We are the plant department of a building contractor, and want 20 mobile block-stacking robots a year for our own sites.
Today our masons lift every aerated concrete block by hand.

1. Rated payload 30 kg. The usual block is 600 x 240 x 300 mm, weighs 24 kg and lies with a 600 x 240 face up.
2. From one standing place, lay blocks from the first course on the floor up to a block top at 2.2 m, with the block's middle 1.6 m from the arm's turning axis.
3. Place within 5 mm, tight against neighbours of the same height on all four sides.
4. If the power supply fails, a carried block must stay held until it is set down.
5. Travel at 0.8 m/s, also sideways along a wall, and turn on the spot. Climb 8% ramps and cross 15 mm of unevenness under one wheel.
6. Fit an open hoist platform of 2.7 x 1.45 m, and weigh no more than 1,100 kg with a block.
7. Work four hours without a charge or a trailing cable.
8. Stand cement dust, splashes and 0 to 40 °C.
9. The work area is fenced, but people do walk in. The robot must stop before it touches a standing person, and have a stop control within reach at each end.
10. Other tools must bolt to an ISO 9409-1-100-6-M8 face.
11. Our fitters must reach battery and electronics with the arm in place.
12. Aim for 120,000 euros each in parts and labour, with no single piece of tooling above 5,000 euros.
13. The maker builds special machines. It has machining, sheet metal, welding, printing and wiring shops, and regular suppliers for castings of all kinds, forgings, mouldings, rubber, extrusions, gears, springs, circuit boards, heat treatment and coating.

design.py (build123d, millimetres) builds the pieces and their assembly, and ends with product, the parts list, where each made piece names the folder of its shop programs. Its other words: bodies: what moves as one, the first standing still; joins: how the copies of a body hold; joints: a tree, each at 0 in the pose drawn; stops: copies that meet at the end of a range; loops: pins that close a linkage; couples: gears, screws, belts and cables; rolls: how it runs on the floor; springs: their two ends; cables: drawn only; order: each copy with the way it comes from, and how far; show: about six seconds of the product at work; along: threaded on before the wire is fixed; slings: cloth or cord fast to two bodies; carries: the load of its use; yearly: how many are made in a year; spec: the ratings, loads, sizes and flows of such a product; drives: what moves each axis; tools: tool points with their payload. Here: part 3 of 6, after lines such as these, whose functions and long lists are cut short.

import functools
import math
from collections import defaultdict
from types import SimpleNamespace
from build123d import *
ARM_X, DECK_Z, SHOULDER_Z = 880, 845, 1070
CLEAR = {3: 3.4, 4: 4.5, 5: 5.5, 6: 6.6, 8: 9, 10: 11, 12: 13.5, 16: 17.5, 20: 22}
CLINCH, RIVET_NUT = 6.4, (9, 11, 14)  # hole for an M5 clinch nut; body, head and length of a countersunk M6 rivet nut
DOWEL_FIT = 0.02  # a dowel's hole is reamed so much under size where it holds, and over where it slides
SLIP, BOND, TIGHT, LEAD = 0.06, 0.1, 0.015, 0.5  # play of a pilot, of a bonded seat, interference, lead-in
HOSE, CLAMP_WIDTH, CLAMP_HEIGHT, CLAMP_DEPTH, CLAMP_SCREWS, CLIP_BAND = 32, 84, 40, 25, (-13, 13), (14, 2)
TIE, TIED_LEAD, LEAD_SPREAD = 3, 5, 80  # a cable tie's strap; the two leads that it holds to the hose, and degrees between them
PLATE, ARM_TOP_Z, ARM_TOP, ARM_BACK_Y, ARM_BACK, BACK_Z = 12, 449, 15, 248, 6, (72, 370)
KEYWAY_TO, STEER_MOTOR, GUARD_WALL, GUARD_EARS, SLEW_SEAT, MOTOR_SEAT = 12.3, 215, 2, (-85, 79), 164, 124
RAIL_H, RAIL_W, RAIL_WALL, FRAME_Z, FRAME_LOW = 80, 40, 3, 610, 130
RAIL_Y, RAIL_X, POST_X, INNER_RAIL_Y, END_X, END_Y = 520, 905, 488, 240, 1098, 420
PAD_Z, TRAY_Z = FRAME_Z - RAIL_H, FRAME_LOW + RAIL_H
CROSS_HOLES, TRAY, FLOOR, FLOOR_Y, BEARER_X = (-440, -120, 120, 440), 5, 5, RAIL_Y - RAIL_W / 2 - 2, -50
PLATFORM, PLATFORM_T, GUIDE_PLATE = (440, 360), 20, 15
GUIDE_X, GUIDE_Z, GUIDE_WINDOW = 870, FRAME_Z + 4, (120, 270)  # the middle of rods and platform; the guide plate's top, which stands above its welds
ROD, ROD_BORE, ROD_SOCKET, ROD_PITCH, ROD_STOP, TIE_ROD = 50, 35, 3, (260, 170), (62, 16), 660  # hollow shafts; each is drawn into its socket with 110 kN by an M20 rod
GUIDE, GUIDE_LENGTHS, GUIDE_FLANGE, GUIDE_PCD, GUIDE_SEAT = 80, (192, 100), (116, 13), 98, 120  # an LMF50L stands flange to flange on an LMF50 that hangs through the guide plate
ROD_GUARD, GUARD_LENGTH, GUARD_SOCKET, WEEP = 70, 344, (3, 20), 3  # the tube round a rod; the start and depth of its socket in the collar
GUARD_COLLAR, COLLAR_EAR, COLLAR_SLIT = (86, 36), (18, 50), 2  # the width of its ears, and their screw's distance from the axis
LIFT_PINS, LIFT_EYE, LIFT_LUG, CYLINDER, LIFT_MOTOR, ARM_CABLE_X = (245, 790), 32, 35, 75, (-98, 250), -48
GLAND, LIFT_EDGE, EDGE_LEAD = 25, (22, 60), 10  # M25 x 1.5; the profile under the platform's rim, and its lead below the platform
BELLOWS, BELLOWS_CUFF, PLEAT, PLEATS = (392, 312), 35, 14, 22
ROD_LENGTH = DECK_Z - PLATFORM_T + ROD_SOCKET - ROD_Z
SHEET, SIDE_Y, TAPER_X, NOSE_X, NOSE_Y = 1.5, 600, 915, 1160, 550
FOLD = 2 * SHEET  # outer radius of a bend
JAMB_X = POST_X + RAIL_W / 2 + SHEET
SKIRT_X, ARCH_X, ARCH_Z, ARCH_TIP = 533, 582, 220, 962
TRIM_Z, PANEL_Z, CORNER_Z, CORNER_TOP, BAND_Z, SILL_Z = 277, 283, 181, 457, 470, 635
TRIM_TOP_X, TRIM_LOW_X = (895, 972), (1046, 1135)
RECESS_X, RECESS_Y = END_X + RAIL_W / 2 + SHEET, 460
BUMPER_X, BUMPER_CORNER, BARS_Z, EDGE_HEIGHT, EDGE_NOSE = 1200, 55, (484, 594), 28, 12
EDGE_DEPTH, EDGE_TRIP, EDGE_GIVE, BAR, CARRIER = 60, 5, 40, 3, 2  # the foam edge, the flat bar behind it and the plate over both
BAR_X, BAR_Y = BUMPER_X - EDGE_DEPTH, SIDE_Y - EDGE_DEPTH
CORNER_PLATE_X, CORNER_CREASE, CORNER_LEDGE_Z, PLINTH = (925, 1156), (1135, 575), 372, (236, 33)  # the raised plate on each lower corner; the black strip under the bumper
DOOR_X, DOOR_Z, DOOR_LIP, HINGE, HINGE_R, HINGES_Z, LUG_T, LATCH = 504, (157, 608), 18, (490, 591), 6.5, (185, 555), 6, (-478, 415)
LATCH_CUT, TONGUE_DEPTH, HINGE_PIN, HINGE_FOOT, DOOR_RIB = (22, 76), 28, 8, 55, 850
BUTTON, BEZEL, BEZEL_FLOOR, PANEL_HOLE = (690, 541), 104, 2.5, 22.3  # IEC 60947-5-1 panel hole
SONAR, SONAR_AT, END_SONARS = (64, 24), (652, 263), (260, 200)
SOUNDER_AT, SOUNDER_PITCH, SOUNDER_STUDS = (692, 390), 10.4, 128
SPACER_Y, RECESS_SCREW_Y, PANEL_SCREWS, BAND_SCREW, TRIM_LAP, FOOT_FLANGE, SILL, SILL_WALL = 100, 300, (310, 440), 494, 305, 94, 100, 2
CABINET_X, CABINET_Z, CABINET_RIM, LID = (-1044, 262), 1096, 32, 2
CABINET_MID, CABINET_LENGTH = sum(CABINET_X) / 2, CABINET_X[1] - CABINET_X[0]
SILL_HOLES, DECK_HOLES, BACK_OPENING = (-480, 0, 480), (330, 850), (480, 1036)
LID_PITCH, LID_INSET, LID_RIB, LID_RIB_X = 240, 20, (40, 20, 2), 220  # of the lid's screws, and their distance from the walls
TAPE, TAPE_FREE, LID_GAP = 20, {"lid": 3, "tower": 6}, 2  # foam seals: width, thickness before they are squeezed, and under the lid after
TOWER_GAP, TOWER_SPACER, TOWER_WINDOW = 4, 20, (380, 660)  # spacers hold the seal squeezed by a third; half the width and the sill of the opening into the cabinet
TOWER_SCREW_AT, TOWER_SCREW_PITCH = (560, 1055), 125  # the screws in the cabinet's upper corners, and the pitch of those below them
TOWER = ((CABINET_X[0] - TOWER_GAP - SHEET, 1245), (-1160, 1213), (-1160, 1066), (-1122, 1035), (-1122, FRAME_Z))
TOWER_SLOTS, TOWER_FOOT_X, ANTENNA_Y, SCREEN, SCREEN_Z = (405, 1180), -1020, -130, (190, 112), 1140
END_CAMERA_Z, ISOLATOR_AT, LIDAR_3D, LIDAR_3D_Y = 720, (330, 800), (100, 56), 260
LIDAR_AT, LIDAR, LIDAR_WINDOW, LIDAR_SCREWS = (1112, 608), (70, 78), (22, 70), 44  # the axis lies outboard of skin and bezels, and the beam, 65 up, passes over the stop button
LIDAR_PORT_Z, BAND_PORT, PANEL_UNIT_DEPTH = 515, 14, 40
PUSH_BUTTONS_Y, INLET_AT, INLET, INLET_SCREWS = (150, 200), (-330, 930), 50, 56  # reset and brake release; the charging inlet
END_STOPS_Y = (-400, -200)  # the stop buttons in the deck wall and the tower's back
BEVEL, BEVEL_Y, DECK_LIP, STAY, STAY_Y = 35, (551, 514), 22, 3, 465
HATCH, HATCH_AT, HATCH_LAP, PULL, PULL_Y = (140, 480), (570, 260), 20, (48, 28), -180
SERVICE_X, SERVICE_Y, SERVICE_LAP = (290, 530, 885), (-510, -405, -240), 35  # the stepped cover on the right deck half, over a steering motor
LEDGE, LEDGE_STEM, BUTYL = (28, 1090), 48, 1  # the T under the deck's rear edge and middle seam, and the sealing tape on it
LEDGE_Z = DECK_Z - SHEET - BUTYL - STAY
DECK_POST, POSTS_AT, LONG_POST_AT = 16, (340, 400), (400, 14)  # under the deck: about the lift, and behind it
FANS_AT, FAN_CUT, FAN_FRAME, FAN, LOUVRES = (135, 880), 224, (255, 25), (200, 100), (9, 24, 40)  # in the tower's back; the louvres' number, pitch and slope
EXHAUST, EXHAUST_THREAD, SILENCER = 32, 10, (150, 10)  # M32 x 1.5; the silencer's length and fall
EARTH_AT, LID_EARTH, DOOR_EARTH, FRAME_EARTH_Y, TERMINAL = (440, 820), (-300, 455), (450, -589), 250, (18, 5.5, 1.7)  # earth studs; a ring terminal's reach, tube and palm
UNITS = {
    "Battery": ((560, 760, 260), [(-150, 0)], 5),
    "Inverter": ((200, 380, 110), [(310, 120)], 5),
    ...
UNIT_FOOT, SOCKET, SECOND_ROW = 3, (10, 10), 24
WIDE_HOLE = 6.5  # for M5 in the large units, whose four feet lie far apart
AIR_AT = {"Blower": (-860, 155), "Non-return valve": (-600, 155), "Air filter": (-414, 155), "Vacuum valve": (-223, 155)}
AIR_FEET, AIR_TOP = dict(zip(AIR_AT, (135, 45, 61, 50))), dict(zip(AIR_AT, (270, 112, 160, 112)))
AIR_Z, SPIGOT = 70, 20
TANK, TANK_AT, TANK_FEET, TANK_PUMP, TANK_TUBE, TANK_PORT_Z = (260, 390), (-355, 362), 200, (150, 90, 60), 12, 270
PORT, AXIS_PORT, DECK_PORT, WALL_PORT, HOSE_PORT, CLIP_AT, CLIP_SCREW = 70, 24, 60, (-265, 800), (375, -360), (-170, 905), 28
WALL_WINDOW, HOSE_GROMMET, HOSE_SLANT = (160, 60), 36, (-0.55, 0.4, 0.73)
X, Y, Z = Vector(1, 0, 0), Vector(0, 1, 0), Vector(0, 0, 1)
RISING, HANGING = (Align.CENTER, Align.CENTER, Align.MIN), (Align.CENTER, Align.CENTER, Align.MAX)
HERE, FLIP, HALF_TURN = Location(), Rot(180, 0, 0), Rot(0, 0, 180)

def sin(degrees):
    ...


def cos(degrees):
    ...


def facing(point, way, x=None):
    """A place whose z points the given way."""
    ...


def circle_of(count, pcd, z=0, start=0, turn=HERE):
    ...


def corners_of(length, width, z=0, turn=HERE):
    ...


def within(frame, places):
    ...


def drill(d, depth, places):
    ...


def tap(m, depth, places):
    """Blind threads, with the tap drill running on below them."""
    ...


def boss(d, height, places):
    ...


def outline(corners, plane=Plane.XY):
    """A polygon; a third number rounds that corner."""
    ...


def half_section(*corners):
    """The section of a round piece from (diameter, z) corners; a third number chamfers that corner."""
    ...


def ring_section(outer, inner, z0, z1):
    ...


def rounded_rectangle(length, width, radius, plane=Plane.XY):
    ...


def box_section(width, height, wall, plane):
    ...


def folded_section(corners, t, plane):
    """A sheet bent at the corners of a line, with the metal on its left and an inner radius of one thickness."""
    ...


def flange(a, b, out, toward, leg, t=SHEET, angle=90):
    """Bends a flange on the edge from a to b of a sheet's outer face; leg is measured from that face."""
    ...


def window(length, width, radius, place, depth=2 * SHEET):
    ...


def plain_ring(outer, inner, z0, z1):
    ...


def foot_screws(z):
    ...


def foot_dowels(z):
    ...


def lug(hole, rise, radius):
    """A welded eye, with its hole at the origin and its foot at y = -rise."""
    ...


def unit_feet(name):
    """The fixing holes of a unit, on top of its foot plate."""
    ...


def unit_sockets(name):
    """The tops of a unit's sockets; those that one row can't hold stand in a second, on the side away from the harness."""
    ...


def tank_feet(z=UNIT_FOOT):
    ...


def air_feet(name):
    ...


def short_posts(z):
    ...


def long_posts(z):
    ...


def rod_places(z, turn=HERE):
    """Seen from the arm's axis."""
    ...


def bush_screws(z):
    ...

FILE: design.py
def make_platform():
    """The origin lies on its top, under the arm."""
    with BuildPart() as part:
        extrude(rounded_rectangle(*PLATFORM, 20, Plane((GUIDE_X - ARM_X, 0, 0))), -PLATFORM_T)
        drill(12, PLATFORM_T, foot_screws(0))
        drill(8 - DOWEL_FIT, PLATFORM_T, foot_dowels(0))
        drill(GLAND, PLATFORM_T, [Pos(ARM_CABLE_X, 0, 0)])
        drill(20, PLATFORM_T, rod_places(0))
        drill(ROD, ROD_SOCKET, rod_places(-PLATFORM_T, FLIP))
    return part.part


def make_guide_rod():
    with BuildPart() as part:
        revolve(half_section((ROD_BORE, 0), (ROD - 0.04, 0, 1), (ROD - 0.04, ROD_LENGTH, 1), (ROD_BORE, ROD_LENGTH)), Axis.Z)
    return part.part


def make_tie_rod():
    return make_stud(20, TIE_ROD)


def make_lift_bellows():
    """Stands on the guide plate, and hangs from the platform inside the safety edge."""
    height = DECK_Z - PLATFORM_T - GUIDE_Z
    rise = (height - 2 * BELLOWS_CUFF) / (2 * PLEATS)
    folds = [(0, 0), *[(BELLOWS_CUFF + rise * k, PLEAT * (k % 2)) for k in range(2 * PLEATS + 1)], (height, 0)]
    with BuildPart() as part:
        for cloth, mode in ((0, Mode.ADD), (2, Mode.SUBTRACT)):
            for z, inward in folds:
                with BuildSketch(Plane.XY.offset(z)):
                    Rectangle(*[side - 2 * (inward + cloth) for side in BELLOWS])
            loft(ruled=True, mode=mode)
        drill(6, 3, [facing((ARM_X + ARM_CABLE_X - GUIDE_X, -BELLOWS[1] / 2, height - EDGE_LEAD), -Y)])  # for the safety edge's lead
    return part.part


def make_cable_gland():
    with BuildPart() as part:
        with BuildSketch():
            RegularPolygon(14.5, 6, major_radius=False)
        extrude(amount=20)
        boss(GLAND, 26, [HERE])
        boss(GLAND, 15, [FLIP])
        Hole(8.5)
    return part.part


def make_lift_edge():
    width, height = LIFT_EDGE
    with BuildPart() as part:
        extrude(rounded_rectangle(*PLATFORM, 20), -height)
        window(PLATFORM[0] - 2 * width, PLATFORM[1] - 2 * width, 2, HERE, height)
    return part.part


def make_rod_stop():
    return plain_ring(ROD_STOP[0], CLEAR[20], -ROD_STOP[1], 0)


def collar_ears():
    return [facing((k * COLLAR_EAR[0] / 2, COLLAR_EAR[1], GUARD_COLLAR[1] / 2), X * k) for k in (-1, 1)]


def make_guard_collar():
    """Its slit half grips the lower ball bush, whose end is z = 0."""
    (collar, height), (start, depth), seat, socket = GUARD_COLLAR, GUARD_SOCKET, GUIDE + 0.2, ROD_GUARD + 0.3
    end, neck, bore = -start - depth, ROD_GUARD + 6, ROD_GUARD - 2 * GUARD_WALL
    with BuildPart() as part:
        revolve(half_section((0, end), (neck, end), (neck, -8), (collar, -start), (collar, height), (0, height)), Axis.Z)
        extrude(rounded_rectangle(COLLAR_EAR[0], 22, 2, Plane((0, COLLAR_EAR[1] - 3, 0))), height)
        revolve(half_section((0, end), (socket + 2, end), (socket, end + 1), (socket, -start), (bore, -start), (bore, 0), (seat, 0), (seat, height - 1), (seat + 2, height), (0, height)),
                Axis.Z, mode=Mode.SUBTRACT)
        Box(COLLAR_SLIT, collar, height, align=(Align.CENTER, Align.MIN, Align.MIN), mode=Mode.SUBTRACT)
        Box(collar + 2, collar, COLLAR_SLIT / 2, align=(Align.CENTER, Align.MIN, Align.MIN), mode=Mode.SUBTRACT)  # frees both jaws from the socket
        drill(CLEAR[5], COLLAR_EAR[0], collar_ears()[:1])
    return part.part


def make_rod_guard():
    """Keeps the tyres' grit off a rod."""
    return plain_ring(ROD_GUARD, ROD_GUARD - 2 * GUARD_WALL, -GUARD_LENGTH, 0)


def make_guard_end():
    return plain_ring(ROD_GUARD - GUARD_WALL, WEEP, -GUARD_WALL, 0)


def flanged_bush(length):
    with BuildPart() as part:
        revolve(half_section((ROD + 0.04, 0), (GUIDE_FLANGE[0], 0), (GUIDE_FLANGE[0], GUIDE_FLANGE[1]), (GUIDE, GUIDE_FLANGE[1]), (GUIDE, length, 1), (ROD + 0.04, length, 1)), Axis.Z)
        drill(CLEAR[8], GUIDE_FLANGE[1], bush_screws(GUIDE_FLANGE[1]))
    return part.part


def make_ball_bush():
    return flanged_bush(GUIDE_LENGTHS[0])


def make_lower_ball_bush():
    return flanged_bush(GUIDE_LENGTHS[1])


def make_lift_lug():
    return lug(16.3, LIFT_LUG, 22)


def lift_eye(z):
    with Locations(Pos(0, 0, z) * Rot(90, 0, 0)):
        Cylinder(22, LIFT_EYE)
        Cylinder(8.05, LIFT_EYE, mode=Mode.SUBTRACT)


def make_lift_cylinder():
    """z = 0 is the lower pin; the motor stands beside the tube."""
    top = LIFT_PINS[1] - LIFT_PINS[0] - 45
    with BuildPart() as part:
        extrude(rounded_rectangle(44, LIFT_EYE, 1, Plane.XY.offset(10)), 25)
        extrude(rounded_rectangle(185, 82, 12, Plane((-50, 0, 35))), 55)
        extrude(rounded_rectangle(CYLINDER, CYLINDER, 10, Plane.XY.offset(90)), top - 90)
        extrude(rounded_rectangle(80, 80, 8, Plane((LIFT_MOTOR[0], 0, 90))), LIFT_MOTOR[1] - 90)
        boss(*SOCKET, [Pos(LIFT_MOTOR[0], 0, LIFT_MOTOR[1])])
        lift_eye(0)
        drill(40.1, top - 100, [Pos(0, 0, top)])
    return part.part


def make_lift_ram():
    pin = LIFT_PINS[1] - LIFT_PINS[0]
    with BuildPart() as part:
        revolve(half_section((0, 100), (40, 100), (40, pin - 32, 1), (26, pin - 32), (26, pin - 12), (0, pin - 12)), Axis.Z)
        lift_eye(pin)
    return part.part


# ---------------------------------------------------------------- Body: drawn in place, at the front or on the near side

TAPER = Vector(NOSE_X - TAPER_X, SIDE_Y - NOSE_Y).normalized()


def on_side(x, z, side=-1, depth=0):
    """A place on the side's skin, facing out."""
    return facing((x, side * (SIDE_Y - depth), z), Y * side, X * -side)


def across_taper(corners, side):
    """Cuts an (x, z) polygon square through the tapered part of a side."""
    along = Vector(TAPER.X, -side * TAPER.Y)
    plane = Plane((TAPER_X, side * SIDE_Y, 0), x_dir=along, z_dir=along.cross(Z))
    extrude(outline([((x - TAPER_X) / TAPER.X, z) for x, z in corners], plane), 6, both=True, mode=Mode.SUBTRACT)


def both_sides(corners):
    """A line round the nose, from its half on the near side."""
    return corners + [(x, -y) for x, y in corners[::-1]]


def jamb_nuts(heights):
    return [facing((JAMB_X, j * RAIL_Y, z), X) for j in (-1, 1) for z in heights]


def recess_screws():
    return [facing((RECESS_X, j * RECESS_SCREW_Y, FRAME_Z - RAIL_H / 2), X) for j in (-1, 1)]


def end_sonars():
    return [facing((NOSE_X, j * END_SONARS[0], END_SONARS[1]), X, Y) for j in (-1, 1)]


def make_skirt():
    y, low, top = 2 * SHEET - SIDE_Y, FRAME_LOW + SHEET, PANEL_Z - FOLD - 0.5
    half = [(SKIRT_X, low), (ARCH_X, ARCH_Z, 3), (ARCH_TIP, ARCH_Z, 1), (TRIM_TOP_X[0], TRIM_Z), (TRIM_TOP_X[0], top), (JAMB_X + 4, top), (JAMB_X + 4, DOOR_Z[0] - 3, 2)]
    with BuildPart() as part:
        extrude(outline(half + [(-x, *rest) for x, *rest in half[::-1]], Plane.XZ.offset(-y)), SHEET, dir=Y)
        flange((-SKIRT_X, y, low), (SKIRT_X, y, low), -Z, Y, FOOT_FLANGE)
        drill(CLEAR[6], SHEET, [Pos(x, -RAIL_Y, FRAME_LOW) for x in CROSS_HOLES])
        for i in (-1, 1):
            flange((i * (JAMB_X + 4), y, top), (i * TRIM_TOP_X[0], y, top), Z, Y, 14)
            window(SONAR[0] - 6, SONAR[1] - 6, 3, on_side(i * SONAR_AT[0], SONAR_AT[1], depth=2 * SHEET))
    return part.part

def lower_panel(sounder):
    jamb, top = JAMB_X - SHEET, CORNER_TOP - FOLD
    line = both_sides([(jamb, 15 - RAIL_Y), (jamb, -SIDE_Y), (TAPER_X, -SIDE_Y), (NOSE_X, -NOSE_Y)])
    with BuildPart() as part:
        extrude(folded_section(line, SHEET, Plane.XY.offset(CORNER_Z)), BAND_Z - 1 - CORNER_Z, dir=Z)
        extrude(outline([(0, 0), (TAPER_X - 5, 0), (TAPER_X - 5, PANEL_Z), (0, PANEL_Z)], Plane.XZ), SIDE_Y + 1, both=True, mode=Mode.SUBTRACT)
        extrude(outline([(TAPER_X - 5, top), (NOSE_X + 1, top), (NOSE_X + 1, BAND_Z), (TAPER_X - 5, BAND_Z)], Plane.XZ), SIDE_Y + 1, both=True, mode=Mode.SUBTRACT)
        for j in (-1, 1):
            across_taper([(TAPER_X - 10, PANEL_Z), (TRIM_TOP_X[1], PANEL_Z), (TRIM_LOW_X[1], CORNER_Z), (TAPER_X - 10, CORNER_Z)], j)
            flange((NOSE_X, j * SPACER_Y - 35, top), (NOSE_X, j * SPACER_Y + 35, top), Z, -X, NOSE_X - END_X + 14)
            drill(CLEAR[6], SHEET, [Pos(END_X, j * SPACER_Y, CORNER_TOP)])
            window(4, 76, 1, facing((jamb, j * (SIDE_Y - TONGUE_DEPTH - 1.5), LATCH[1]), -X, Y))  # takes the latch's tongue
        drill(CLINCH, SHEET, jamb_nuts(PANEL_SCREWS))
        for place in end_sonars():
            window(SONAR[0] - 6, SONAR[1] - 6, 3, place)
        if sounder:
            drill(4, SHEET, within(on_side(*SOUNDER_AT, side=1), [place for k in range(6) for place in circle_of(max(6 * k, 1), 2 * k * SOUNDER_PITCH)]))
            drill(4, SHEET, within(on_side(*SOUNDER_AT, side=1), circle_of(2, SOUNDER_STUDS)))
    return part.part


def make_front_panel():
    return lower_panel(sounder=False)


def make_rear_panel():
    return lower_panel(sounder=True)


def on_taper(x):
    return x, (x - TAPER_X) * TAPER.Y / TAPER.X - SIDE_Y


def corner_line():
    """The inner face of a corner plate, from the nose back."""
    return [on_taper(CORNER_PLATE_X[1]), (CORNER_CREASE[0], -CORNER_CREASE[1]), on_taper(CORNER_PLATE_X[0])]


def make_right_corner_plate():
    _, crease, start = map(Vector, corner_line())
    along = (crease - start).normalized()
    arch = [(TAPER_X, PANEL_Z), (TRIM_TOP_X[1], PANEL_Z), (crease.X - 8, CORNER_Z + 5), (crease.X - 8, CORNER_Z), (TAPER_X, CORNER_Z)]
    with BuildPart() as part:
        extrude(folded_section(corner_line(), SHEET, Plane.XY.offset(CORNER_LEDGE_Z)), CORNER_LEDGE_Z - arch[2][1], dir=-Z)
        extrude(outline([((x - start.X) / along.X, z) for x, z in arch], Plane(start, x_dir=along, z_dir=along.cross(Z))), FOLD, both=True, mode=Mode.SUBTRACT)
    return part.part


def make_left_corner_plate():
    right = make_right_corner_plate()
    with BuildPart() as part:
        add(right)
        mirror(about=Plane.XZ, mode=Mode.REPLACE)
    return part.part


def make_corner_ledge():
    """Closes the top of a corner plate; the weld fills its thin end."""
    nose, crease, start = map(Vector, corner_line())
    tip = [start + (far - start) * 0.15 for far in (crease, nose)]
    with BuildPart() as part:
        extrude(outline([(nose.X, nose.Y), (crease.X, crease.Y, FOLD), *[(p.X, p.Y) for p in tip]]), SHEET / 2, both=True)
    return part.part


def plinth_places():
    x, y = on_taper((TAPER_X + NOSE_X) / 2)
    return [facing((x, -j * y, BAND_Z - 1 - PLINTH[1] / 2), (-TAPER.Y, -j * TAPER.X, 0), (TAPER.X, -j * TAPER.Y, 0)) * Pos(0, 0, SHEET) for j in (-1, 1)]


def make_plinth_strip():
    with BuildPart() as part:
        extrude(rounded_rectangle(*PLINTH, 2), SHEET)
    return part.part


def make_right_trim():
    """The black edge ahead of the wheel arch."""
    corner = Vector(TAPER_X - SHEET * TAPER.Y / (1 + TAPER.X), SHEET - SIDE_Y)
    end = corner + TAPER * ((TRIM_LOW_X[1] + 8 - TAPER_X) / TAPER.X)
    knee = TRIM_Z - 8
    with BuildPart() as part:
        extrude(folded_section([(JAMB_X + 4, corner.Y), (corner.X, corner.Y), (end.X, end.Y)], SHEET, Plane.XY.offset(CORNER_Z)), TRIM_LAP - CORNER_Z, dir=Z)
        extrude(outline([(0, 0), (TAPER_X - 5, 0), (TAPER_X - 5, knee), (TRIM_TOP_X[0], TRIM_Z), (0, TRIM_Z)], Plane.XZ), SIDE_Y, both=True, mode=Mode.SUBTRACT)
        across_taper([(TAPER_X - 10, knee), (TAPER_X + 3, knee), (TRIM_LOW_X[0], CORNER_Z), (TAPER_X - 10, CORNER_Z)], -1)
        across_taper([(TRIM_TOP_X[1], TRIM_LAP), (NOSE_X, CORNER_Z + 10), (NOSE_X, TRIM_LAP)], -1)
    return part.part


def make_left_trim():
    right = make_right_trim()
    with BuildPart() as part:
        add(right)
        mirror(about=Plane.XZ, mode=Mode.REPLACE)
    return part.part


def band_x(y):
    """Where the band's slanted face lies at that distance from the middle."""
    return TAPER_X + (RECESS_X - TAPER_X) * (SIDE_Y - y) / (SIDE_Y - RECESS_Y)


def band_port():
    """In the slanted face, opposite the lidar."""
    corner, along = Vector(TAPER_X, SIDE_Y, LIDAR_PORT_Z), Vector(RECESS_X - TAPER_X, RECESS_Y - SIDE_Y).normalized()
    return facing(corner + along * (Vector(LIDAR_AT) - corner).dot(along), Z.cross(along), along)


def make_black_band():
    jamb = JAMB_X - SHEET
    line = both_sides([(jamb, 15 - RAIL_Y), (jamb, -SIDE_Y), (TAPER_X, -SIDE_Y), (RECESS_X, -RECESS_Y)])
    with BuildPart() as part:
        extrude(folded_section(line, SHEET, Plane.XY.offset(BAND_Z)), FRAME_Z - BAND_Z, dir=Z)
        with Locations((jamb, 0, PAD_Z - PLATE - 3)):
            Box(10, 2 * RAIL_Y + RAIL_W + 4, 2 * RAIL_H, align=RISING, mode=Mode.SUBTRACT)  # clears the top rails
        with Locations((jamb, -RAIL_Y, HINGES_Z[1] + PLATE + LUG_T / 2)):
            Box(10, 2 * (HINGE[1] + 2 - RAIL_Y), LUG_T + 6, mode=Mode.SUBTRACT)  # clears the door's quadrant
        drill(CLINCH, SHEET, jamb_nuts([BAND_SCREW]))
        drill(CLEAR[6], SHEET, recess_screws())
        drill(PANEL_HOLE, SHEET, [on_side(*BUTTON, side=j) for j in (-1, 1)])
        drill(BAND_PORT + 6, SHEET, [band_port()])
    return part.part


def make_bumper_bar():
    with BuildPart() as part:
        extrude(folded_section(both_sides([(band_x(BAR_Y - BAR), -BAR_Y), (BAR_X, -BAR_Y)]), BAR, Plane.XY), EDGE_HEIGHT / 2, both=True)
    return part.part


def lidar_screws(z):
    return within(Pos(*LIDAR_AT), circle_of(2, LIDAR_SCREWS, z, 0, FLIP))


def make_bumper_carrier():
    """Floor or ceiling of the recess; it ends behind the edge's travel, but for the ear that carries or roofs the lidar."""
    x, y, ear = BUMPER_X - EDGE_GIVE, SIDE_Y - EDGE_GIVE, LIDAR[0] + 6
    half = [(RECESS_X, -RECESS_Y), (band_x(y - 4), 4 - y), (band_x(y - 4), -y), (x, -y, 8)]
    with BuildPart() as part:
        extrude(outline(half + [(u, -v, *rest) for u, v, *rest in half[::-1]]), CARRIER, dir=Z)
        with BuildSketch(Plane((LIDAR_AT[0], y, 0))):
            SlotCenterToCenter(2 * (LIDAR_AT[1] - y), ear, rotation=90)
        extrude(amount=CARRIER)
        extrude(outline([(TAPER_X, SIDE_Y), (RECESS_X, RECESS_Y), (TAPER_X, RECESS_Y)]), CARRIER, dir=Z, mode=Mode.SUBTRACT)
        drill(CLEAR[5], CARRIER, lidar_screws(0))
    return part.part


def make_safety_edge():
    """One switching cushion round the nose and both corners; its legs are mitred to the band."""
    start = TAPER_X + 5
    outer = [(start, -SIDE_Y), (BUMPER_X, -SIDE_Y, BUMPER_CORNER)]
    inner = [(TAPER_X + 1, -SIDE_Y), (band_x(BAR_Y) + 1, -BAR_Y), (BAR_X, -BAR_Y, 2 * BAR)]
    outer, inner = (outline(half + [(x, -y, *rest) for x, y, *rest in half[::-1]]) for half in (outer, inner))
    with BuildPart() as part:
        extrude(outer, EDGE_HEIGHT / 2, both=True)
        fillet(part.edges().filter_by(Plane.XY).filter_by_position(Axis.X, start + 1, BUMPER_X + 1), EDGE_NOSE)
        extrude(inner, EDGE_HEIGHT, both=True, mode=Mode.SUBTRACT)
    return part.part


def make_panel_spacer():
    return plain_ring(12, 8, 0, PAD_Z - CORNER_TOP)


# Earth studs: the place on the sheet's inner face, with x along the lead, and the sheet's thickness
EARTH_STUDS = {
    "Door": (facing((*DOOR_EARTH, DOOR_Z[0] + SHEET), Z, -X), SHEET),
    "Tower front": (facing((TOWER[0][0] + SHEET, *EARTH_AT), X, -Z), SHEET),
    "Cabinet back": (facing((CABINET_X[0] + SHEET, RAIL_Y, EARTH_AT[1]), X, -Z), SHEET),
    "Cabinet lid": (facing((*LID_EARTH, 0), -Z, -X), LID),
}


def earth_hole(piece):
    place, thickness = EARTH_STUDS[piece]
    drill(6, thickness, [place])


def make_door():
    y, low, top, edge = -SIDE_Y, DOOR_Z[0] + FOLD, DOOR_Z[1] - FOLD, FOLD - DOOR_X
    with BuildPart() as part:
        extrude(outline([(edge, low), (DOOR_X, low), (DOOR_X, top), (edge, top)], Plane.XZ.offset(SIDE_Y)), SHEET, dir=Y)
        flange((edge + 2, y, low), (HINGE[0] - 10, y, low), -Z, Y, DOOR_LIP)
        flange((edge + 2, y, top), (HINGE[0] - 10, y, top), Z, Y, DOOR_LIP)
        flange((edge, y, low + 2), (edge, y, top - 2), -X, Y, DOOR_LIP)
        window(*LATCH_CUT, 2, on_side(*LATCH))
        earth_hole("Door")
    return part.part


def make_latch_case():
    with BuildPart() as part:
        extrude(rounded_rectangle(28, 85, 3), 3)
        extrude(rounded_rectangle(LATCH_CUT[0] - 0.4, LATCH_CUT[1] - 0.4, 2), 2 - TONGUE_DEPTH)
        barbs(LATCH_CUT[1], Rot(0, 0, 90))
        window(16, 22, 2, Pos(0, -24, 3), 2)
        window(16, 18, 2, Pos(0, 26, 3), 2)
        Hole(6.05)
    return part.part


def make_latch_knob():
    with BuildPart() as part:
        revolve(half_section((0, -TONGUE_DEPTH), (12, -TONGUE_DEPTH), (12, 3.05), (18, 3.05), (18, 5, LEAD), (0, 5)), Axis.Z)
        extrude(rounded_rectangle(8, 8, 1), -TONGUE_DEPTH - 2.8)
        window(2.5, 11, 0.5, Pos(0, 0, 5), 1.5)
        drill(5, 13, [Pos(0, 0, -TONGUE_DEPTH - 3) * FLIP])
    return part.part


def make_latch_tongue():
    with BuildPart() as part:
        extrude(outline([(9, -9, 4), (9, 9, 4), (-40, 9, 4), (-40, -9, 4)], Plane.XY.offset(-TONGUE_DEPTH)), 3, dir=-Z)
        window(8.1, 8.1, 1, Pos(0, 0, -TONGUE_DEPTH))
    return part.part


def sill_screws(z):
    return [Pos(x, -RAIL_Y, z) for x in SILL_HOLES]


def make_sill():
    """x = 0 is the middle of the cabinet."""
    with BuildPart() as part:
        extrude(box_section(SILL, SILL_Z - FRAME_Z, SILL_WALL, Plane((0, SILL / 2 - SIDE_Y, (SILL_Z + FRAME_Z) / 2), x_dir=Y, z_dir=X)), CABINET_LENGTH / 2, both=True)
        drill(CLEAR[6], SILL_Z - FRAME_Z, sill_screws(SILL_Z))
        drill(12.5, SILL_WALL, sill_screws(SILL_Z))
    return part.part


def make_sill_spacer():
    return plain_ring(12, 8, 0, SILL_Z - FRAME_Z - SILL_WALL)


def side_nuts(z):
    """For the lid; x = 0 is the middle of the cabinet."""
    return [Pos((k - 2.5) * LID_PITCH, LID_INSET - SIDE_Y, z) for k in range(6)]


def end_nuts(z):
    return [Pos(CABINET_LENGTH / 2 - LID_INSET, (k - 1.5) * LID_PITCH, z) for k in range(4)]


def make_cabinet_side():
    """x = 0 is the middle of the cabinet."""
    x, y, low, top = CABINET_LENGTH / 2, -SIDE_Y, SILL_Z + FOLD, CABINET_Z - FOLD
    with BuildPart() as part:
        extrude(outline([(-x, low), (x, low), (x, top), (-x, top)], Plane.XZ.offset(SIDE_Y)), SHEET, dir=Y)
        flange((-x, y, low), (x, y, low), -Z, Y, FOOT_FLANGE)
        flange((-x, y, top), (x, y, top), Z, Y, CABINET_RIM)
        drill(CLEAR[6], SHEET, sill_screws(SILL_Z + SHEET))
        drill(CLINCH, SHEET, side_nuts(CABINET_Z))
    return part.part


def clip_place():
    return facing((CABINET_X[1], *CLIP_AT), X, Z)


def wall_ports():
    """Where the harness and the hose pass under the deck."""
    return [facing((CABINET_X[1], *at), X, Y) for at in (WALL_PORT, (AIR_AT["Vacuum valve"][1], FRAME_Z + FLOOR + AIR_Z))]


def cabinet_end(x, turn):
    """An end wall with its rim; the four corners of the rim are welded shut."""
    w, rim, low, top, inward = SIDE_Y - SHEET, SIDE_Y - CABINET_RIM - 0.5, SILL_Z + FOLD, CABINET_Z - FOLD, X * math.copysign(1, -x)
    with BuildPart() as part:
        extrude(outline([(-w, low), (w, low), (w, top), (-w, top)], Plane.YZ.offset(x)), SHEET, dir=inward)
        flange((x, -rim, top), (x, rim, top), Z, inward, CABINET_RIM)
        drill(CLINCH, SHEET, within(Pos(CABINET_MID, 0) * turn, end_nuts(CABINET_Z)))
    return part.part


def make_cabinet_front():
    x, w, low = CABINET_X[1], SIDE_Y - SILL - 1, FRAME_Z + FLOOR + BUTYL + FOLD
    wall = cabinet_end(x, HERE)
    with BuildPart() as part:
        add(wall)
        extrude(outline([(-w, low), (w, low), (w, SILL_Z + FOLD), (-w, SILL_Z + FOLD)], Plane.YZ.offset(x)), SHEET, dir=-X)  # a dam between the sills
        flange((x - SHEET, -w, low), (x - SHEET, w, low), -Z, X, TAPE + FOLD)
        window(*WALL_WINDOW, 20, wall_ports()[0])
        drill(HOSE_GROMMET + 6, SHEET, wall_ports()[1:])
        drill(CLINCH, SHEET, [clip_place() * Pos(CLIP_SCREW, 0, 0)])
    return part.part


def make_floor_tape():
    with BuildPart() as part:  # under the foot of the cabinet's front
        Box(TAPE, 2 * FLOOR_Y, BUTYL, align=(Align.MIN, Align.CENTER, Align.MIN))
    return part.part


def tower_screws(x):
    """Six along the top of the cabinet's back and three more down each side, just inside the seal."""
    y, z = TOWER_SCREW_AT
    spots = [(y * (2 * k / 5 - 1), z) for k in range(6)] + [(j * y, z - k * TOWER_SCREW_PITCH) for j in (-1, 1) for k in (1, 2, 3)]
    return [facing((x, *at), X) for at in spots]


def make_tower_spacer():
    return plain_ring(TOWER_SPACER, CLEAR[6], 0, TOWER_GAP)


def make_cabinet_back():
    """Open toward the tower."""
    wall, (y, z) = cabinet_end(CABINET_X[0], HALF_TURN), BACK_OPENING
    with BuildPart() as part:
        add(wall)
        extrude(outline([(-y, SILL_Z), (y, SILL_Z), (y, z, 20), (-y, z, 20)], Plane.YZ.offset(CABINET_X[0])), SHEET, dir=X, mode=Mode.SUBTRACT)
        drill(CLEAR[6], SHEET, tower_screws(CABINET_X[0] + SHEET))
        earth_hole("Cabinet back")
    return part.part


def make_tower_seal():
    """Runs up, across and down the tower's face, so that its rain drains outside the cabinet."""
    y, z = SIDE_Y - 2 * SHEET, CABINET_Z - FOLD
    half = [(y, SILL_Z + FOLD), (y, z), (y - TAPE, z - TAPE), (y - TAPE, SILL_Z + FOLD)]
    other = [(-u, v) for u, v in half]
    with BuildPart() as part:
        extrude(outline([*half[:2], *other[1::-1], *other[:1:-1], *half[2:]], Plane.YZ.offset(TOWER[0][0] + SHEET)), TAPE_FREE["tower"], dir=X)
    return part.part


def lid_screws(z):
    return [turn * nut for turn in (HERE, HALF_TURN) for nut in side_nuts(z) + end_nuts(z)]


def make_cabinet_lid():
    """One sheet over the whole cabinet."""
    with BuildPart() as part:
        extrude(rounded_rectangle(CABINET_LENGTH - 2 * FOLD, 2 * (SIDE_Y - FOLD), 4), LID)
        drill(CLEAR[5], LID, lid_screws(LID))
        earth_hole("Cabinet lid")
    return part.part


def make_lid_rib():
    with BuildPart() as part:
        extrude(box_section(*LID_RIB, Plane.YZ), SIDE_Y - CABINET_RIM - 8, both=True)
    return part.part


def make_lid_seal():
    length, width, t = CABINET_LENGTH - 2 * LID_INSET, 2 * (SIDE_Y - LID_INSET), TAPE_FREE["lid"]
    with BuildPart() as part:
        extrude(rounded_rectangle(length + TAPE, width + TAPE, 2), t)
        window(length - TAPE, width - TAPE, 2, Pos(0, 0, t), t)
        drill(CLEAR[5], t, lid_screws(t))
    return part.part


def make_tower_front():
    x, w, low, top = TOWER[0][0] + SHEET, SIDE_Y, FRAME_Z + FLOOR + FOLD, TOWER[0][1]
    with BuildPart() as part:
        extrude(outline([(-w, low), (w, low), (w, top), (-w, top)], Plane.YZ.offset(x)), SHEET, dir=-X)
        flange((x - SHEET, -END_Y, low), (x - SHEET, END_Y, low), -Z, X, 45)
        drill(CLEAR[6], SHEET, [Pos(TOWER_FOOT_X, j * INNER_RAIL_Y, FRAME_Z + FLOOR + SHEET) for j in (-1, 1)])
        (y, sill), lintel = TOWER_WINDOW, BACK_OPENING[1]
        window(2 * y, lintel - sill, 20, facing((x, 0, (sill + lintel) / 2), X, Y))  # opens into the cabinet
        drill(CLINCH, SHEET, tower_screws(x))
        earth_hole("Tower front")
        for j in (-1, 1):
            window(6, 26, 2, facing((x, j * TOWER_SLOTS[0], TOWER_SLOTS[1]), X, Y))
    return part.part


def antenna_place():
    (x0, z0), (x1, z1) = TOWER[:2]
    return facing(((x0 + x1) / 2, ANTENNA_Y, (z0 + z1) / 2), (z1 - z0, 0, x0 - x1), Y)


def on_tower(y, z):
    return facing((TOWER[1][0] if z > TOWER[2][1] else TOWER[3][0], y, z), -X, -Y)


def push_buttons():
    return [on_tower(y, SCREEN_Z) for y in PUSH_BUTTONS_Y]


def end_stops():
    """The stop buttons on the end faces, front and rear."""
    front, rear = END_STOPS_Y
    return [facing((NOSE_X, front, END_CAMERA_Z), X, Y), on_tower(rear, SCREEN_Z)]


def inlet_screws(z, turn=HERE):
    return corners_of(INLET_SCREWS, INLET_SCREWS, z, turn)


def fan_places():
    return [on_tower(j * FANS_AT[0], FANS_AT[1]) for j in (-1, 1)]


def exhaust_place(depth=0):
    """In line with the blower's outlet."""
    return on_tower(AIR_AT["Blower"][1], FRAME_Z + FLOOR + AIR_Z) * Pos(0, 0, -depth)


def make_tower_back():
    seam = Vector(TOWER[0]) + (Vector(TOWER[1]) - Vector(TOWER[0])).normalized() * 0.45
    with BuildPart() as part:
        extrude(folded_section([(seam.X, seam.Y), *TOWER[1:]], SHEET, Plane.XZ), SIDE_Y - SHEET, both=True)
        window(*SCREEN, 2, on_tower(0, SCREEN_Z))
        drill(PANEL_HOLE, SHEET, [on_tower(0, END_CAMERA_Z), on_tower(*ISOLATOR_AT), antenna_place(), *push_buttons(), end_stops()[1]])
        drill(INLET + 1, SHEET, [on_tower(*INLET_AT)])
        drill(CLEAR[4], SHEET, within(on_tower(*INLET_AT), inlet_screws(0)))
        drill(EXHAUST + 0.5, SHEET, [exhaust_place()])
        for place in fan_places():
            window(FAN_CUT, FAN_CUT, 2, place)
    return part.part


def make_tower_side():
    with BuildPart() as part:
        extrude(outline([*TOWER, (TOWER[0][0], FRAME_Z)], Plane.XZ), SHEET / 2, both=True)
    return part.part


def bevel(side):
    """The deck's skew fold on one side: its two ends, the way out, and the plane of the bevel's upper face."""
    a, b = Vector(CABINET_X[1] + 1, side * BEVEL_Y[0], DECK_Z), Vector(NOSE_X - FOLD - 2, side * BEVEL_Y[1], DECK_Z)
    out = Z.cross((b - a).normalized()) * side
    origin = a + out * FOLD * sin(BEVEL) - Z * FOLD * (1 - cos(BEVEL))
    return a, b, out, Plane(origin, x_dir=b - a, z_dir=out * sin(BEVEL) + Z * cos(BEVEL))


def on_bevel(x, y):
    """The point of the bevel's upper face above x, y."""
    plane = bevel(math.copysign(1, y))[3]
    return Vector(x, y, plane.origin.Z - (Vector(x, y, plane.origin.Z) - plane.origin).dot(plane.z_dir) / plane.z_dir.Z)


def deck_screws(z, side):
    return [Pos(x, side * STAY_Y, z) for x in DECK_HOLES]


def service_screws(z, turn=HERE):
    inset = SERVICE_LAP / 2
    return [Pos(x, SERVICE_Y[2] - inset, z) * turn for x in (SERVICE_X[1] + inset, SERVICE_X[2] - inset)]


def hatch_screws(z, turn=HERE):
    return corners_of(HATCH[0] - HATCH_LAP, HATCH[1] - HATCH_LAP, z, turn)


def deck_cover(side):
    """One half of the deck, which comes off sideways with the arm in place."""
    (start, end, out, plane), front, seam = bevel(side), NOSE_X - FOLD, side * 0.25
    with BuildPart() as part:
        extrude(outline([(start.X, start.Y), (end.X, end.Y), (front, end.Y - 2 * side), (front, seam), (start.X, seam)], Plane.XY.offset(DECK_Z)), SHEET, dir=-Z)
        flange((front, end.Y - 2 * side, DECK_Z), (front, seam, DECK_Z), X, -Z, DECK_LIP)
        flange(start, end, out, -Z, FOLD, angle=BEVEL)
        rim = [plane.to_local_coords(on_bevel(x, side * y)) for x, y in ((NOSE_X - 2, NOSE_Y), (TAPER_X, SIDE_Y), (start.X, SIDE_Y))]
        extrude(outline([(0, 0), ((end - start).length, 0), *[(p.X, p.Y) for p in rim]], plane), SHEET, dir=-plane.z_dir)
        window(PLATFORM[0] + 6, PLATFORM[1] + 6, 23, Pos(GUIDE_X, 0, DECK_Z))
        drill(DECK_PORT + 6, SHEET, [Pos(*HOSE_PORT, DECK_Z)])
        window(HATCH[0] - 2 * HATCH_LAP, HATCH[1] - 2 * HATCH_LAP, 10, Pos(*HATCH_AT, DECK_Z))
        (x0, x1), (y0, y1) = (SERVICE_X[1], DECK_HOLES[1]), SERVICE_Y[::2]
        window(x1 - x0 - 2 * SERVICE_LAP, y1 - y0 - 2 * SERVICE_LAP, 10, Pos((x0 + x1) / 2, (y0 + y1) / 2, DECK_Z))  # both openings lie over the wheel well
        drill(CLINCH, SHEET, within(Pos(*HATCH_AT), hatch_screws(DECK_Z)) + service_screws(DECK_Z))
        drill(CLEAR[5], SHEET, deck_screws(DECK_Z, side) + short_posts(DECK_Z) + long_posts(DECK_Z))
    return part.part


def make_right_deck_cover():
    return deck_cover(-1)


def make_left_deck_cover():
    return deck_cover(1)


def make_deck_hatch():
    with BuildPart() as part:
        extrude(rounded_rectangle(*HATCH, 5), SHEET)
        window(*PULL, 2, Pos(0, PULL_Y, SHEET))
        drill(CLEAR[5], SHEET, hatch_screws(SHEET))
    return part.part


def make_service_cover():
    (rear, step, front), (outer, middle, inner) = SERVICE_X, SERVICE_Y
    with BuildPart() as part:
        extrude(outline([(x, y, 5) for x, y in ((rear, outer), (front, outer), (front, inner), (step, inner), (step, middle), (rear, middle))]), SHEET, dir=Z)
        drill(CLEAR[5], SHEET, deck_screws(SHEET, -1) + service_screws(SHEET))
    return part.part


def deck_tee(thickness):
    """Runs along the cabinet's front, and under the middle seam as far as the lift."""
    wall, end = CABINET_X[1], GUIDE_X - PLATFORM[0] / 2 - 5
    half = [(wall, -LEDGE[1] / 2), (wall + LEDGE[0], -LEDGE[1] / 2, 3), (wall + LEDGE[0], -LEDGE_STEM / 2, 3), (end, -LEDGE_STEM / 2, 3)]
    with BuildPart() as part:
        extrude(outline(half + [(x, -y, *rest) for x, y, *rest in half[::-1]]), thickness, dir=Z)
        drill(CLEAR[5], thickness, long_posts(thickness))
    return part.part


def make_deck_ledge():
    return deck_tee(STAY)


def make_deck_tape():
    return deck_tee(BUTYL)


def make_hatch_pull():
    with BuildPart() as part:
        extrude(rounded_rectangle(PULL[0] + 6, PULL[1] + 6, 5), 1)
        extrude(rounded_rectangle(PULL[0] - 0.4, PULL[1] - 0.4, 2), -16)
        barbs(PULL[0])
        window(PULL[0] - 4, PULL[1] - 4, 2, Pos(0, 0, 1), 15)
    return part.part


def deck_post(length):
    with BuildPart() as part:
        boss(DECK_POST, length, [HERE])
        tap(6, 14, [FLIP])
        tap(5, 12, [Pos(0, 0, length)])
    return part.part


def make_short_deck_post():
    return deck_post(DECK_Z - SHEET - GUIDE_Z)


def make_long_deck_post():
    return deck_post(LEDGE_Z - FRAME_Z - FLOOR)


def make_deck_wall():
    rear, low, under = CABINET_X[1] + 1, FRAME_Z + FOLD, 2.2
    heights = [on_bevel(x, y).Z - under for x, y in ((rear, SIDE_Y), (TAPER_X, SIDE_Y), (NOSE_X - 6, NOSE_Y + 1))]
    with BuildPart() as part:
        extrude(folded_section(both_sides([(rear, -SIDE_Y), (TAPER_X, -SIDE_Y), (NOSE_X, -NOSE_Y)]), SHEET, Plane.XY.offset(low)), heights[2] - low, dir=Z)
        extrude(outline([(rear, heights[0]), (TAPER_X - 3, heights[1]), (TAPER_X - 3, DECK_Z), (rear, DECK_Z)], Plane.XZ), SIDE_Y + 1, both=True, mode=Mode.SUBTRACT)
        for j in (-1, 1):
            across_taper([(TAPER_X - 3.5, heights[1]), (TAPER_X + 3, heights[1]), (NOSE_X - 6, heights[2]), (NOSE_X - 6, DECK_Z), (TAPER_X - 3.5, DECK_Z)], j)
            flange((rear, j * SIDE_Y, low), (TAPER_X - 25, j * SIDE_Y, low), -Z, Y * -j, FOOT_FLANGE)
            drill(CLEAR[6], SHEET, [Pos(x, j * RAIL_Y, FRAME_Z + SHEET) for x in DECK_HOLES])
        drill(PANEL_HOLE, SHEET, [facing((NOSE_X, 0, END_CAMERA_Z), X), end_stops()[0]])
        window(*LIDAR_3D, 2, facing((NOSE_X, LIDAR_3D_Y, END_CAMERA_Z), X, Y))
    return part.part


def make_deck_stay():
    with BuildPart() as part:
        web, low, top = RAIL_W / 2 - RAIL_Y, FRAME_Z + SHEET, DECK_Z - SHEET
        extrude(folded_section([(-RAIL_Y - 14, low), (web, low), (web, top - STAY), (14 - STAY_Y, top - STAY)], STAY, Plane.YZ), 20, both=True)
        drill(CLEAR[6], STAY, [Pos(0, -RAIL_Y, low + STAY)])
        drill(CLINCH, STAY, [Pos(0, -STAY_Y, top)])
    return part.part


def make_bezel():
    """The dished ring round a stop button or a side camera."""
    with BuildPart() as part:
        revolve(half_section((PANEL_HOLE, 0), (BEZEL, 0), (BEZEL, 7, 2), (BEZEL - 22, 7), (BEZEL - 38, BEZEL_FLOOR), (PANEL_HOLE, BEZEL_FLOOR)), Axis.Z)
    return part.part


# ---------------------------------------------------------------- Bought equipment; panel units have z = 0 on the panel's face


def barbs(width, turn=HERE):
    """Two catches that spring out behind the sheet."""
    for half in (turn, turn * HALF_TURN):
        extrude(half * outline([(width / 2 - 1, -SHEET), (width / 2 + 0.6, -SHEET), (width / 2 - 1, -SHEET - 8)], Plane.XZ), 4, both=True)


def make_stop_button():
    with BuildPart() as part:
        revolve(half_section((0, -48), (21, -48), (21, -16), (22, -16), (22, 0), (60, 0), (60, 4, 1), (30, 4), (30, 10), (40, 10), (40, 19, 3), (0, 19)), Axis.Z)
    return part.part


def make_contact_block():
    with BuildPart() as part:
        extrude(rounded_rectangle(30, 40, 2, Plane.XY.offset(-22)), -26)
        Hole(10.5)
    return part.part


def make_body_camera():
    with BuildPart() as part:
        revolve(half_section((0, -30), (21, -30), (21, -16), (22, -16), (22, 0), (58, 0), (58, 4, 1), (40, 4), (36, 10), (26, 10), (24, 8), (0, 11)), Axis.Z)
    return part.part


def make_push_button():
    with BuildPart() as part:
        revolve(half_section((0, -PANEL_UNIT_DEPTH), (21, -PANEL_UNIT_DEPTH), (21, -16), (22, -16), (22, 0), (29, 0), (29, 4, 1), (20, 4), (20, 3), (0, 3)), Axis.Z)
    return part.part


def make_charging_inlet():
    with BuildPart() as part:  # with its cap on
        extrude(rounded_rectangle(INLET_SCREWS + 14, INLET_SCREWS + 14, 7), 4)
        revolve(half_section((0, -PANEL_UNIT_DEPTH), (INLET, -PANEL_UNIT_DEPTH, 1), (INLET, 14), (INLET + 8, 14), (INLET + 8, 30, 3), (0, 30)), Axis.Z)
        drill(CLEAR[4], 4, inlet_screws(4))
    return part.part


def make_isolator():
    with BuildPart() as part:
        revolve(half_section((0, -44), (60, -44, 2), (60, -SHEET), (22, -SHEET), (22, 16), (12, 16), (12, 4), (0, 4)), Axis.Z)
    return part.part


def make_isolator_key():
    with BuildPart() as part:
        boss(12, 13, [Pos(0, 0, 4)])
        extrude(rounded_rectangle(56, 14, 4, Plane.XY.offset(17)), 16)
    return part.part


def make_antenna():
    with BuildPart() as part:
        revolve(outline([(0, -16), (11, -16), (11, 0), (54, 0), (54, 14, 6), (24, 34, 30), (0, 34)], Plane.XZ), Axis.Z)
    return part.part


def make_panel_nut():
    return hexagon(28, 5, 22)


def make_sonar():
    with BuildPart() as part:
        extrude(rounded_rectangle(*SONAR, 8), 6)
        extrude(rounded_rectangle(SONAR[0] - 6.4, SONAR[1] - 6.4, 3), -14)
        barbs(SONAR[0] - 6)
        drill(16, 1.5, [Pos(i * 17, 0, 6) for i in (-1, 1)])
    return part.part


def panel_unit(size, depth):
    with BuildPart() as part:
        extrude(rounded_rectangle(size[0] + 12, size[1] + 12, 5), 4)
        window(size[0] - 16, size[1] - 16, 2, Pos(0, 0, 4), 1)
        extrude(rounded_rectangle(size[0] - 0.4, size[1] - 0.4, 2), -depth)
        barbs(size[0])
    return part.part


def make_touch_screen():
    return panel_unit(SCREEN, PANEL_UNIT_DEPTH)


def make_front_lidar():
    return panel_unit(LIDAR_3D, PANEL_UNIT_DEPTH)


def make_corner_lidar():
    (d, height), (low, high) = LIDAR, LIDAR_WINDOW
    with BuildPart() as part:
        revolve(half_section((0, 0), (d, 0), (d, low - 2), (d - 6, low), (d - 6, high), (d - 2, high + 2), (d - 2, height, 2), (0, height)), Axis.Z)
        drill(5, 10, within(Pos(-LIDAR_AT[0], -LIDAR_AT[1]), lidar_screws(0)))
    return part.part


def make_sounder():
    """z = 0 lies against the inside of the panel."""
    with BuildPart() as part:
        revolve(half_section((0, 4), (110, 4), (110, 0), (116, 0), (116, 12), (60, 30), (0, 30)), Axis.Z)
        with Locations(*circle_of(2, SOUNDER_STUDS)):
            Box(16, 14, 3, align=RISING)
        drill(CLEAR[4], 3, circle_of(2, SOUNDER_STUDS, 3))
    return part.part


def grommet(bore, sheet):
    with BuildPart() as part:
        revolve(half_section((bore, -sheet - 2), (bore + 8, -sheet - 2, 1), (bore + 8, -sheet), (bore + 6, -sheet), (bore + 6, 0), (bore + 14, 0), (bore + 14, 2, 1), (bore, 2)), Axis.Z)
    return part.part


def make_floor_grommet():
    return grommet(PORT, FLOOR)


def make_axis_grommet():
    return grommet(AXIS_PORT, FLOOR)


def make_band_grommet():
    return grommet(BAND_PORT, SHEET)


def port_bores():
    """Where the hose and its two leads pass the deck, seen from the grommet."""
    hose = facing((0, 0, 0), HOSE_SLANT, Z.cross(Vector(HOSE_SLANT)))
    return [hose, *[hose * Pos(HOSE / 2 + TIED_LEAD + 1, k * TIED_LEAD) for k in (1, -1)]]


def make_deck_grommet():
    """Its membrane closes on the hose and on each lead."""
    rim = grommet(DECK_PORT, SHEET)
    with BuildPart() as part:
        add(rim)
        boss(DECK_PORT, 2, [HERE])
        for d, place in zip((HOSE, TIED_LEAD, TIED_LEAD), port_bores()):
            drill(d, DECK_PORT, [place * Pos(0, 0, DECK_PORT / 2)])
    return part.part


def make_hose_grommet():
    return grommet(HOSE_GROMMET, SHEET)


def make_wall_grommet():
    length, width = WALL_WINDOW
    with BuildPart() as part:
        for more, z, depth in ((8, 2, 2), (0, 0, SHEET), (2, -SHEET, 2)):
            extrude(rounded_rectangle(length + more, width + more, 20 + more / 2, Plane.XY.offset(z)), -depth)
        window(length - 4, width - 4, 18, Pos(0, 0, 2), SHEET + 4)
    return part.part

def make_hose_cuff():
    """z = 0 is the mouth of the spigot."""
    with BuildPart() as part:
        revolve(ring_section(HOSE + 2, 25, -SPIGOT, 0), Axis.Z)
        with Locations((HOSE / 2 + 3, 0, -SPIGOT / 2)):
            Box(9, 20, 11)
    return part.part


def make_exhaust_cuff():
    return make_hose_cuff()


def make_ring_terminal():
    reach, tube, palm = TERMINAL
    with BuildPart() as part:
        extrude(rounded_rectangle(16, 10, 4, Plane((3, 0, 0))), palm)
        boss(tube, 8, [facing((reach, 0, tube / 2 + 0.1), -X)])
        Hole(3.2)
    return part.part


def make_hose_clip():
    with BuildPart() as part:
        with BuildSketch(Plane.XZ):
            with Locations((0, HOSE / 2 + 4)):
                Circle(HOSE / 2 + 4)
            Rectangle(CLIP_SCREW + 8, 2, align=(Align.MIN, Align.MIN))
            with Locations((0, HOSE / 2 + 4)):
                Circle(HOSE / 2 + 1.5, mode=Mode.SUBTRACT)
        extrude(amount=8, both=True)
        drill(CLEAR[5], 2, [Pos(CLIP_SCREW, 0, 2)])
    return part.part


def unit(name):
    """A cased unit with a foot plate, and sockets on top."""
    (length, width, height), feet = UNITS[name][0], unit_feet(name)
    with BuildPart() as part:
        extrude(rounded_rectangle(length, width, 4), height)
        extrude(rounded_rectangle(length, width + 34, 4), UNIT_FOOT)
        drill(WIDE_HOLE if len(feet) == 4 else CLEAR[5], UNIT_FOOT, feet)
        boss(*SOCKET, [Pos(top - Z * SOCKET[1]) for top in unit_sockets(name)])
    return part.part


def make_battery():
    return unit("Battery")


def make_inverter():
    return unit("Inverter")


def make_arm_controller():
    return unit("Arm controller")


def make_chassis_computer():
    return unit("Chassis computer")


def make_servo_drive():
    return unit("Servo drive")


def make_contactor():
    return unit("Contactor")


def make_fuse_holder():
    return unit("Fuse holder")


def make_busbar_block():
    return unit("Busbar block")


def make_fuse_block():
    return unit("Fuse block")


def make_earth_bar():
    return unit("Earth bar")


def make_converter():
    return unit("Converter")


def make_router():
    return unit("Router")


def make_inertial_unit():
    return unit("Inertial unit")


def make_safety_controller():
    return unit("Safety controller")


def make_precharge_unit():
    return unit("Precharge unit")


def make_buffer_battery():
    return unit("Buffer battery")


def make_control_fuses():
    return unit("Control fuses")


def air_unit(name, body):
    """A round body on a foot plate, with a hose spigot at each end of x."""
    with BuildPart() as part:
        revolve(body, Axis.Z)
        extrude(rounded_rectangle(50, 2 * AIR_FEET[name] + 18, 4), UNIT_FOOT)
        drill(CLEAR[5], UNIT_FOOT, air_feet(name))
        with Locations(Pos(0, 0, AIR_Z) * Rot(0, 90, 0)):
            Cylinder(12.5, 2 * (AIR_FEET[name] + SPIGOT))
            Cylinder(10, 2 * (AIR_FEET[name] + SPIGOT), mode=Mode.SUBTRACT)
    return part.part


def air_mouths():
    """The spigots from the blower's exhaust to the valve's inlet; z points out of each."""
    return [facing((x + k * (AIR_FEET[name] + SPIGOT), y, FRAME_Z + FLOOR + AIR_Z), X * k, Z) for name, (x, y) in AIR_AT.items() for k in (-1, 1)]


def make_blower():
    return air_unit("Blower", outline([(0, 0), (125, 0, 8), (125, 110, 30), (64, 110), (64, AIR_TOP["Blower"], 12), (0, AIR_TOP["Blower"])], Plane.XZ))


def make_non_return_valve():
    top = AIR_TOP["Non-return valve"]
    return air_unit("Non-return valve", outline([(0, 0), (35, 0), (35, 95, 8), (9, 95), (9, top), (0, top)], Plane.XZ))


def make_vacuum_tank():
    """With its standby pump on top, and a push-in port toward -x."""
    r, height = TANK[0] / 2, TANK[1]
    with BuildPart() as part:
        revolve(outline([(0, 0), (r, 0, 40), (r, height, 40), (0, height)], Plane.XZ), Axis.Z)
        extrude(rounded_rectangle(TANK_FEET + 20, TANK_FEET + 20, 8), UNIT_FOOT)
        extrude(rounded_rectangle(*TANK_PUMP[:2], 10, Plane.XY.offset(height)), TANK_PUMP[2])
        boss(TANK_TUBE + 6, r + SPIGOT, [facing((0, 0, TANK_PORT_Z), -X)])
        drill(CLEAR[5], UNIT_FOOT, tank_feet())
    return part.part


def make_air_filter():
    return air_unit("Air filter", outline([(0, 0), (55, 0), (55, AIR_TOP["Air filter"], 15), (0, AIR_TOP["Air filter"])], Plane.XZ))


def make_vacuum_valve():
    return air_unit("Vacuum valve", outline([(0, 0), (40, 0), (40, 92, 4), (24, 92), (24, AIR_TOP["Vacuum valve"], 3), (0, AIR_TOP["Vacuum valve"])], Plane.XZ))


def make_fan():
    """Draws through louvres and a mat, and keeps the cabinet at a slight overpressure."""
    (frame, proud), (barrel, depth), (count, pitch, slope) = FAN_FRAME, FAN, LOUVRES
    with BuildPart() as part:
        extrude(rounded_rectangle(frame, frame, 8), proud)
        for k in range(count):
            window(FAN_CUT, pitch / 2, 2, Pos(0, (k - count / 2) * pitch, proud + 5) * Rot(slope, 0, 0), proud)
        extrude(rounded_rectangle(FAN_CUT - 0.4, FAN_CUT - 0.4, 2), -proud)
        barbs(FAN_CUT)
        barbs(FAN_CUT, Rot(0, 0, 90))
        boss(barrel, depth, [FLIP])
        revolve(ring_section(barrel - 8, 80, -depth, proud - 8), Axis.Z, mode=Mode.SUBTRACT)
        with Locations(*circle_of(7, 124, proud - depth, 0, Rot(35, 0, 0))):
            Box(54, 50, 2)
    return part.part


def make_exhaust_elbow():
    """Leads the blower's hot air out of the tower, and away from the fans."""
    (length, fall), mouth, rise = SILENCER, -EXHAUST_THREAD - SPIGOT, 20
    outlet = facing((0, 0, rise), (-cos(fall), -sin(fall), 0))
    with BuildPart() as part:
        revolve(half_section((0, mouth), (25, mouth), (25, -EXHAUST_THREAD), (EXHAUST, -EXHAUST_THREAD), (EXHAUST, 0), (44, 0), (44, 38, 1), (0, 38)), Axis.Z)
        boss(EXHAUST, length, [outlet])
        drill(EXHAUST - 4, length, [outlet * Pos(0, 0, length)])
        drill(20, rise + 10 - mouth, [Pos(0, 0, rise + 10)])
    return part.part


def make_exhaust_nut():
    return hexagon(36, 5, EXHAUST)


# ---------------------------------------------------------------- Standard parts


def hexagon_socket(flats, top):
    with BuildSketch(Plane.XY.offset(top)) as sketch:
        RegularPolygon(flats / 2, 6, major_radius=False)
    extrude(sketch.sketch, -0.6 * flats, mode=Mode.SUBTRACT)
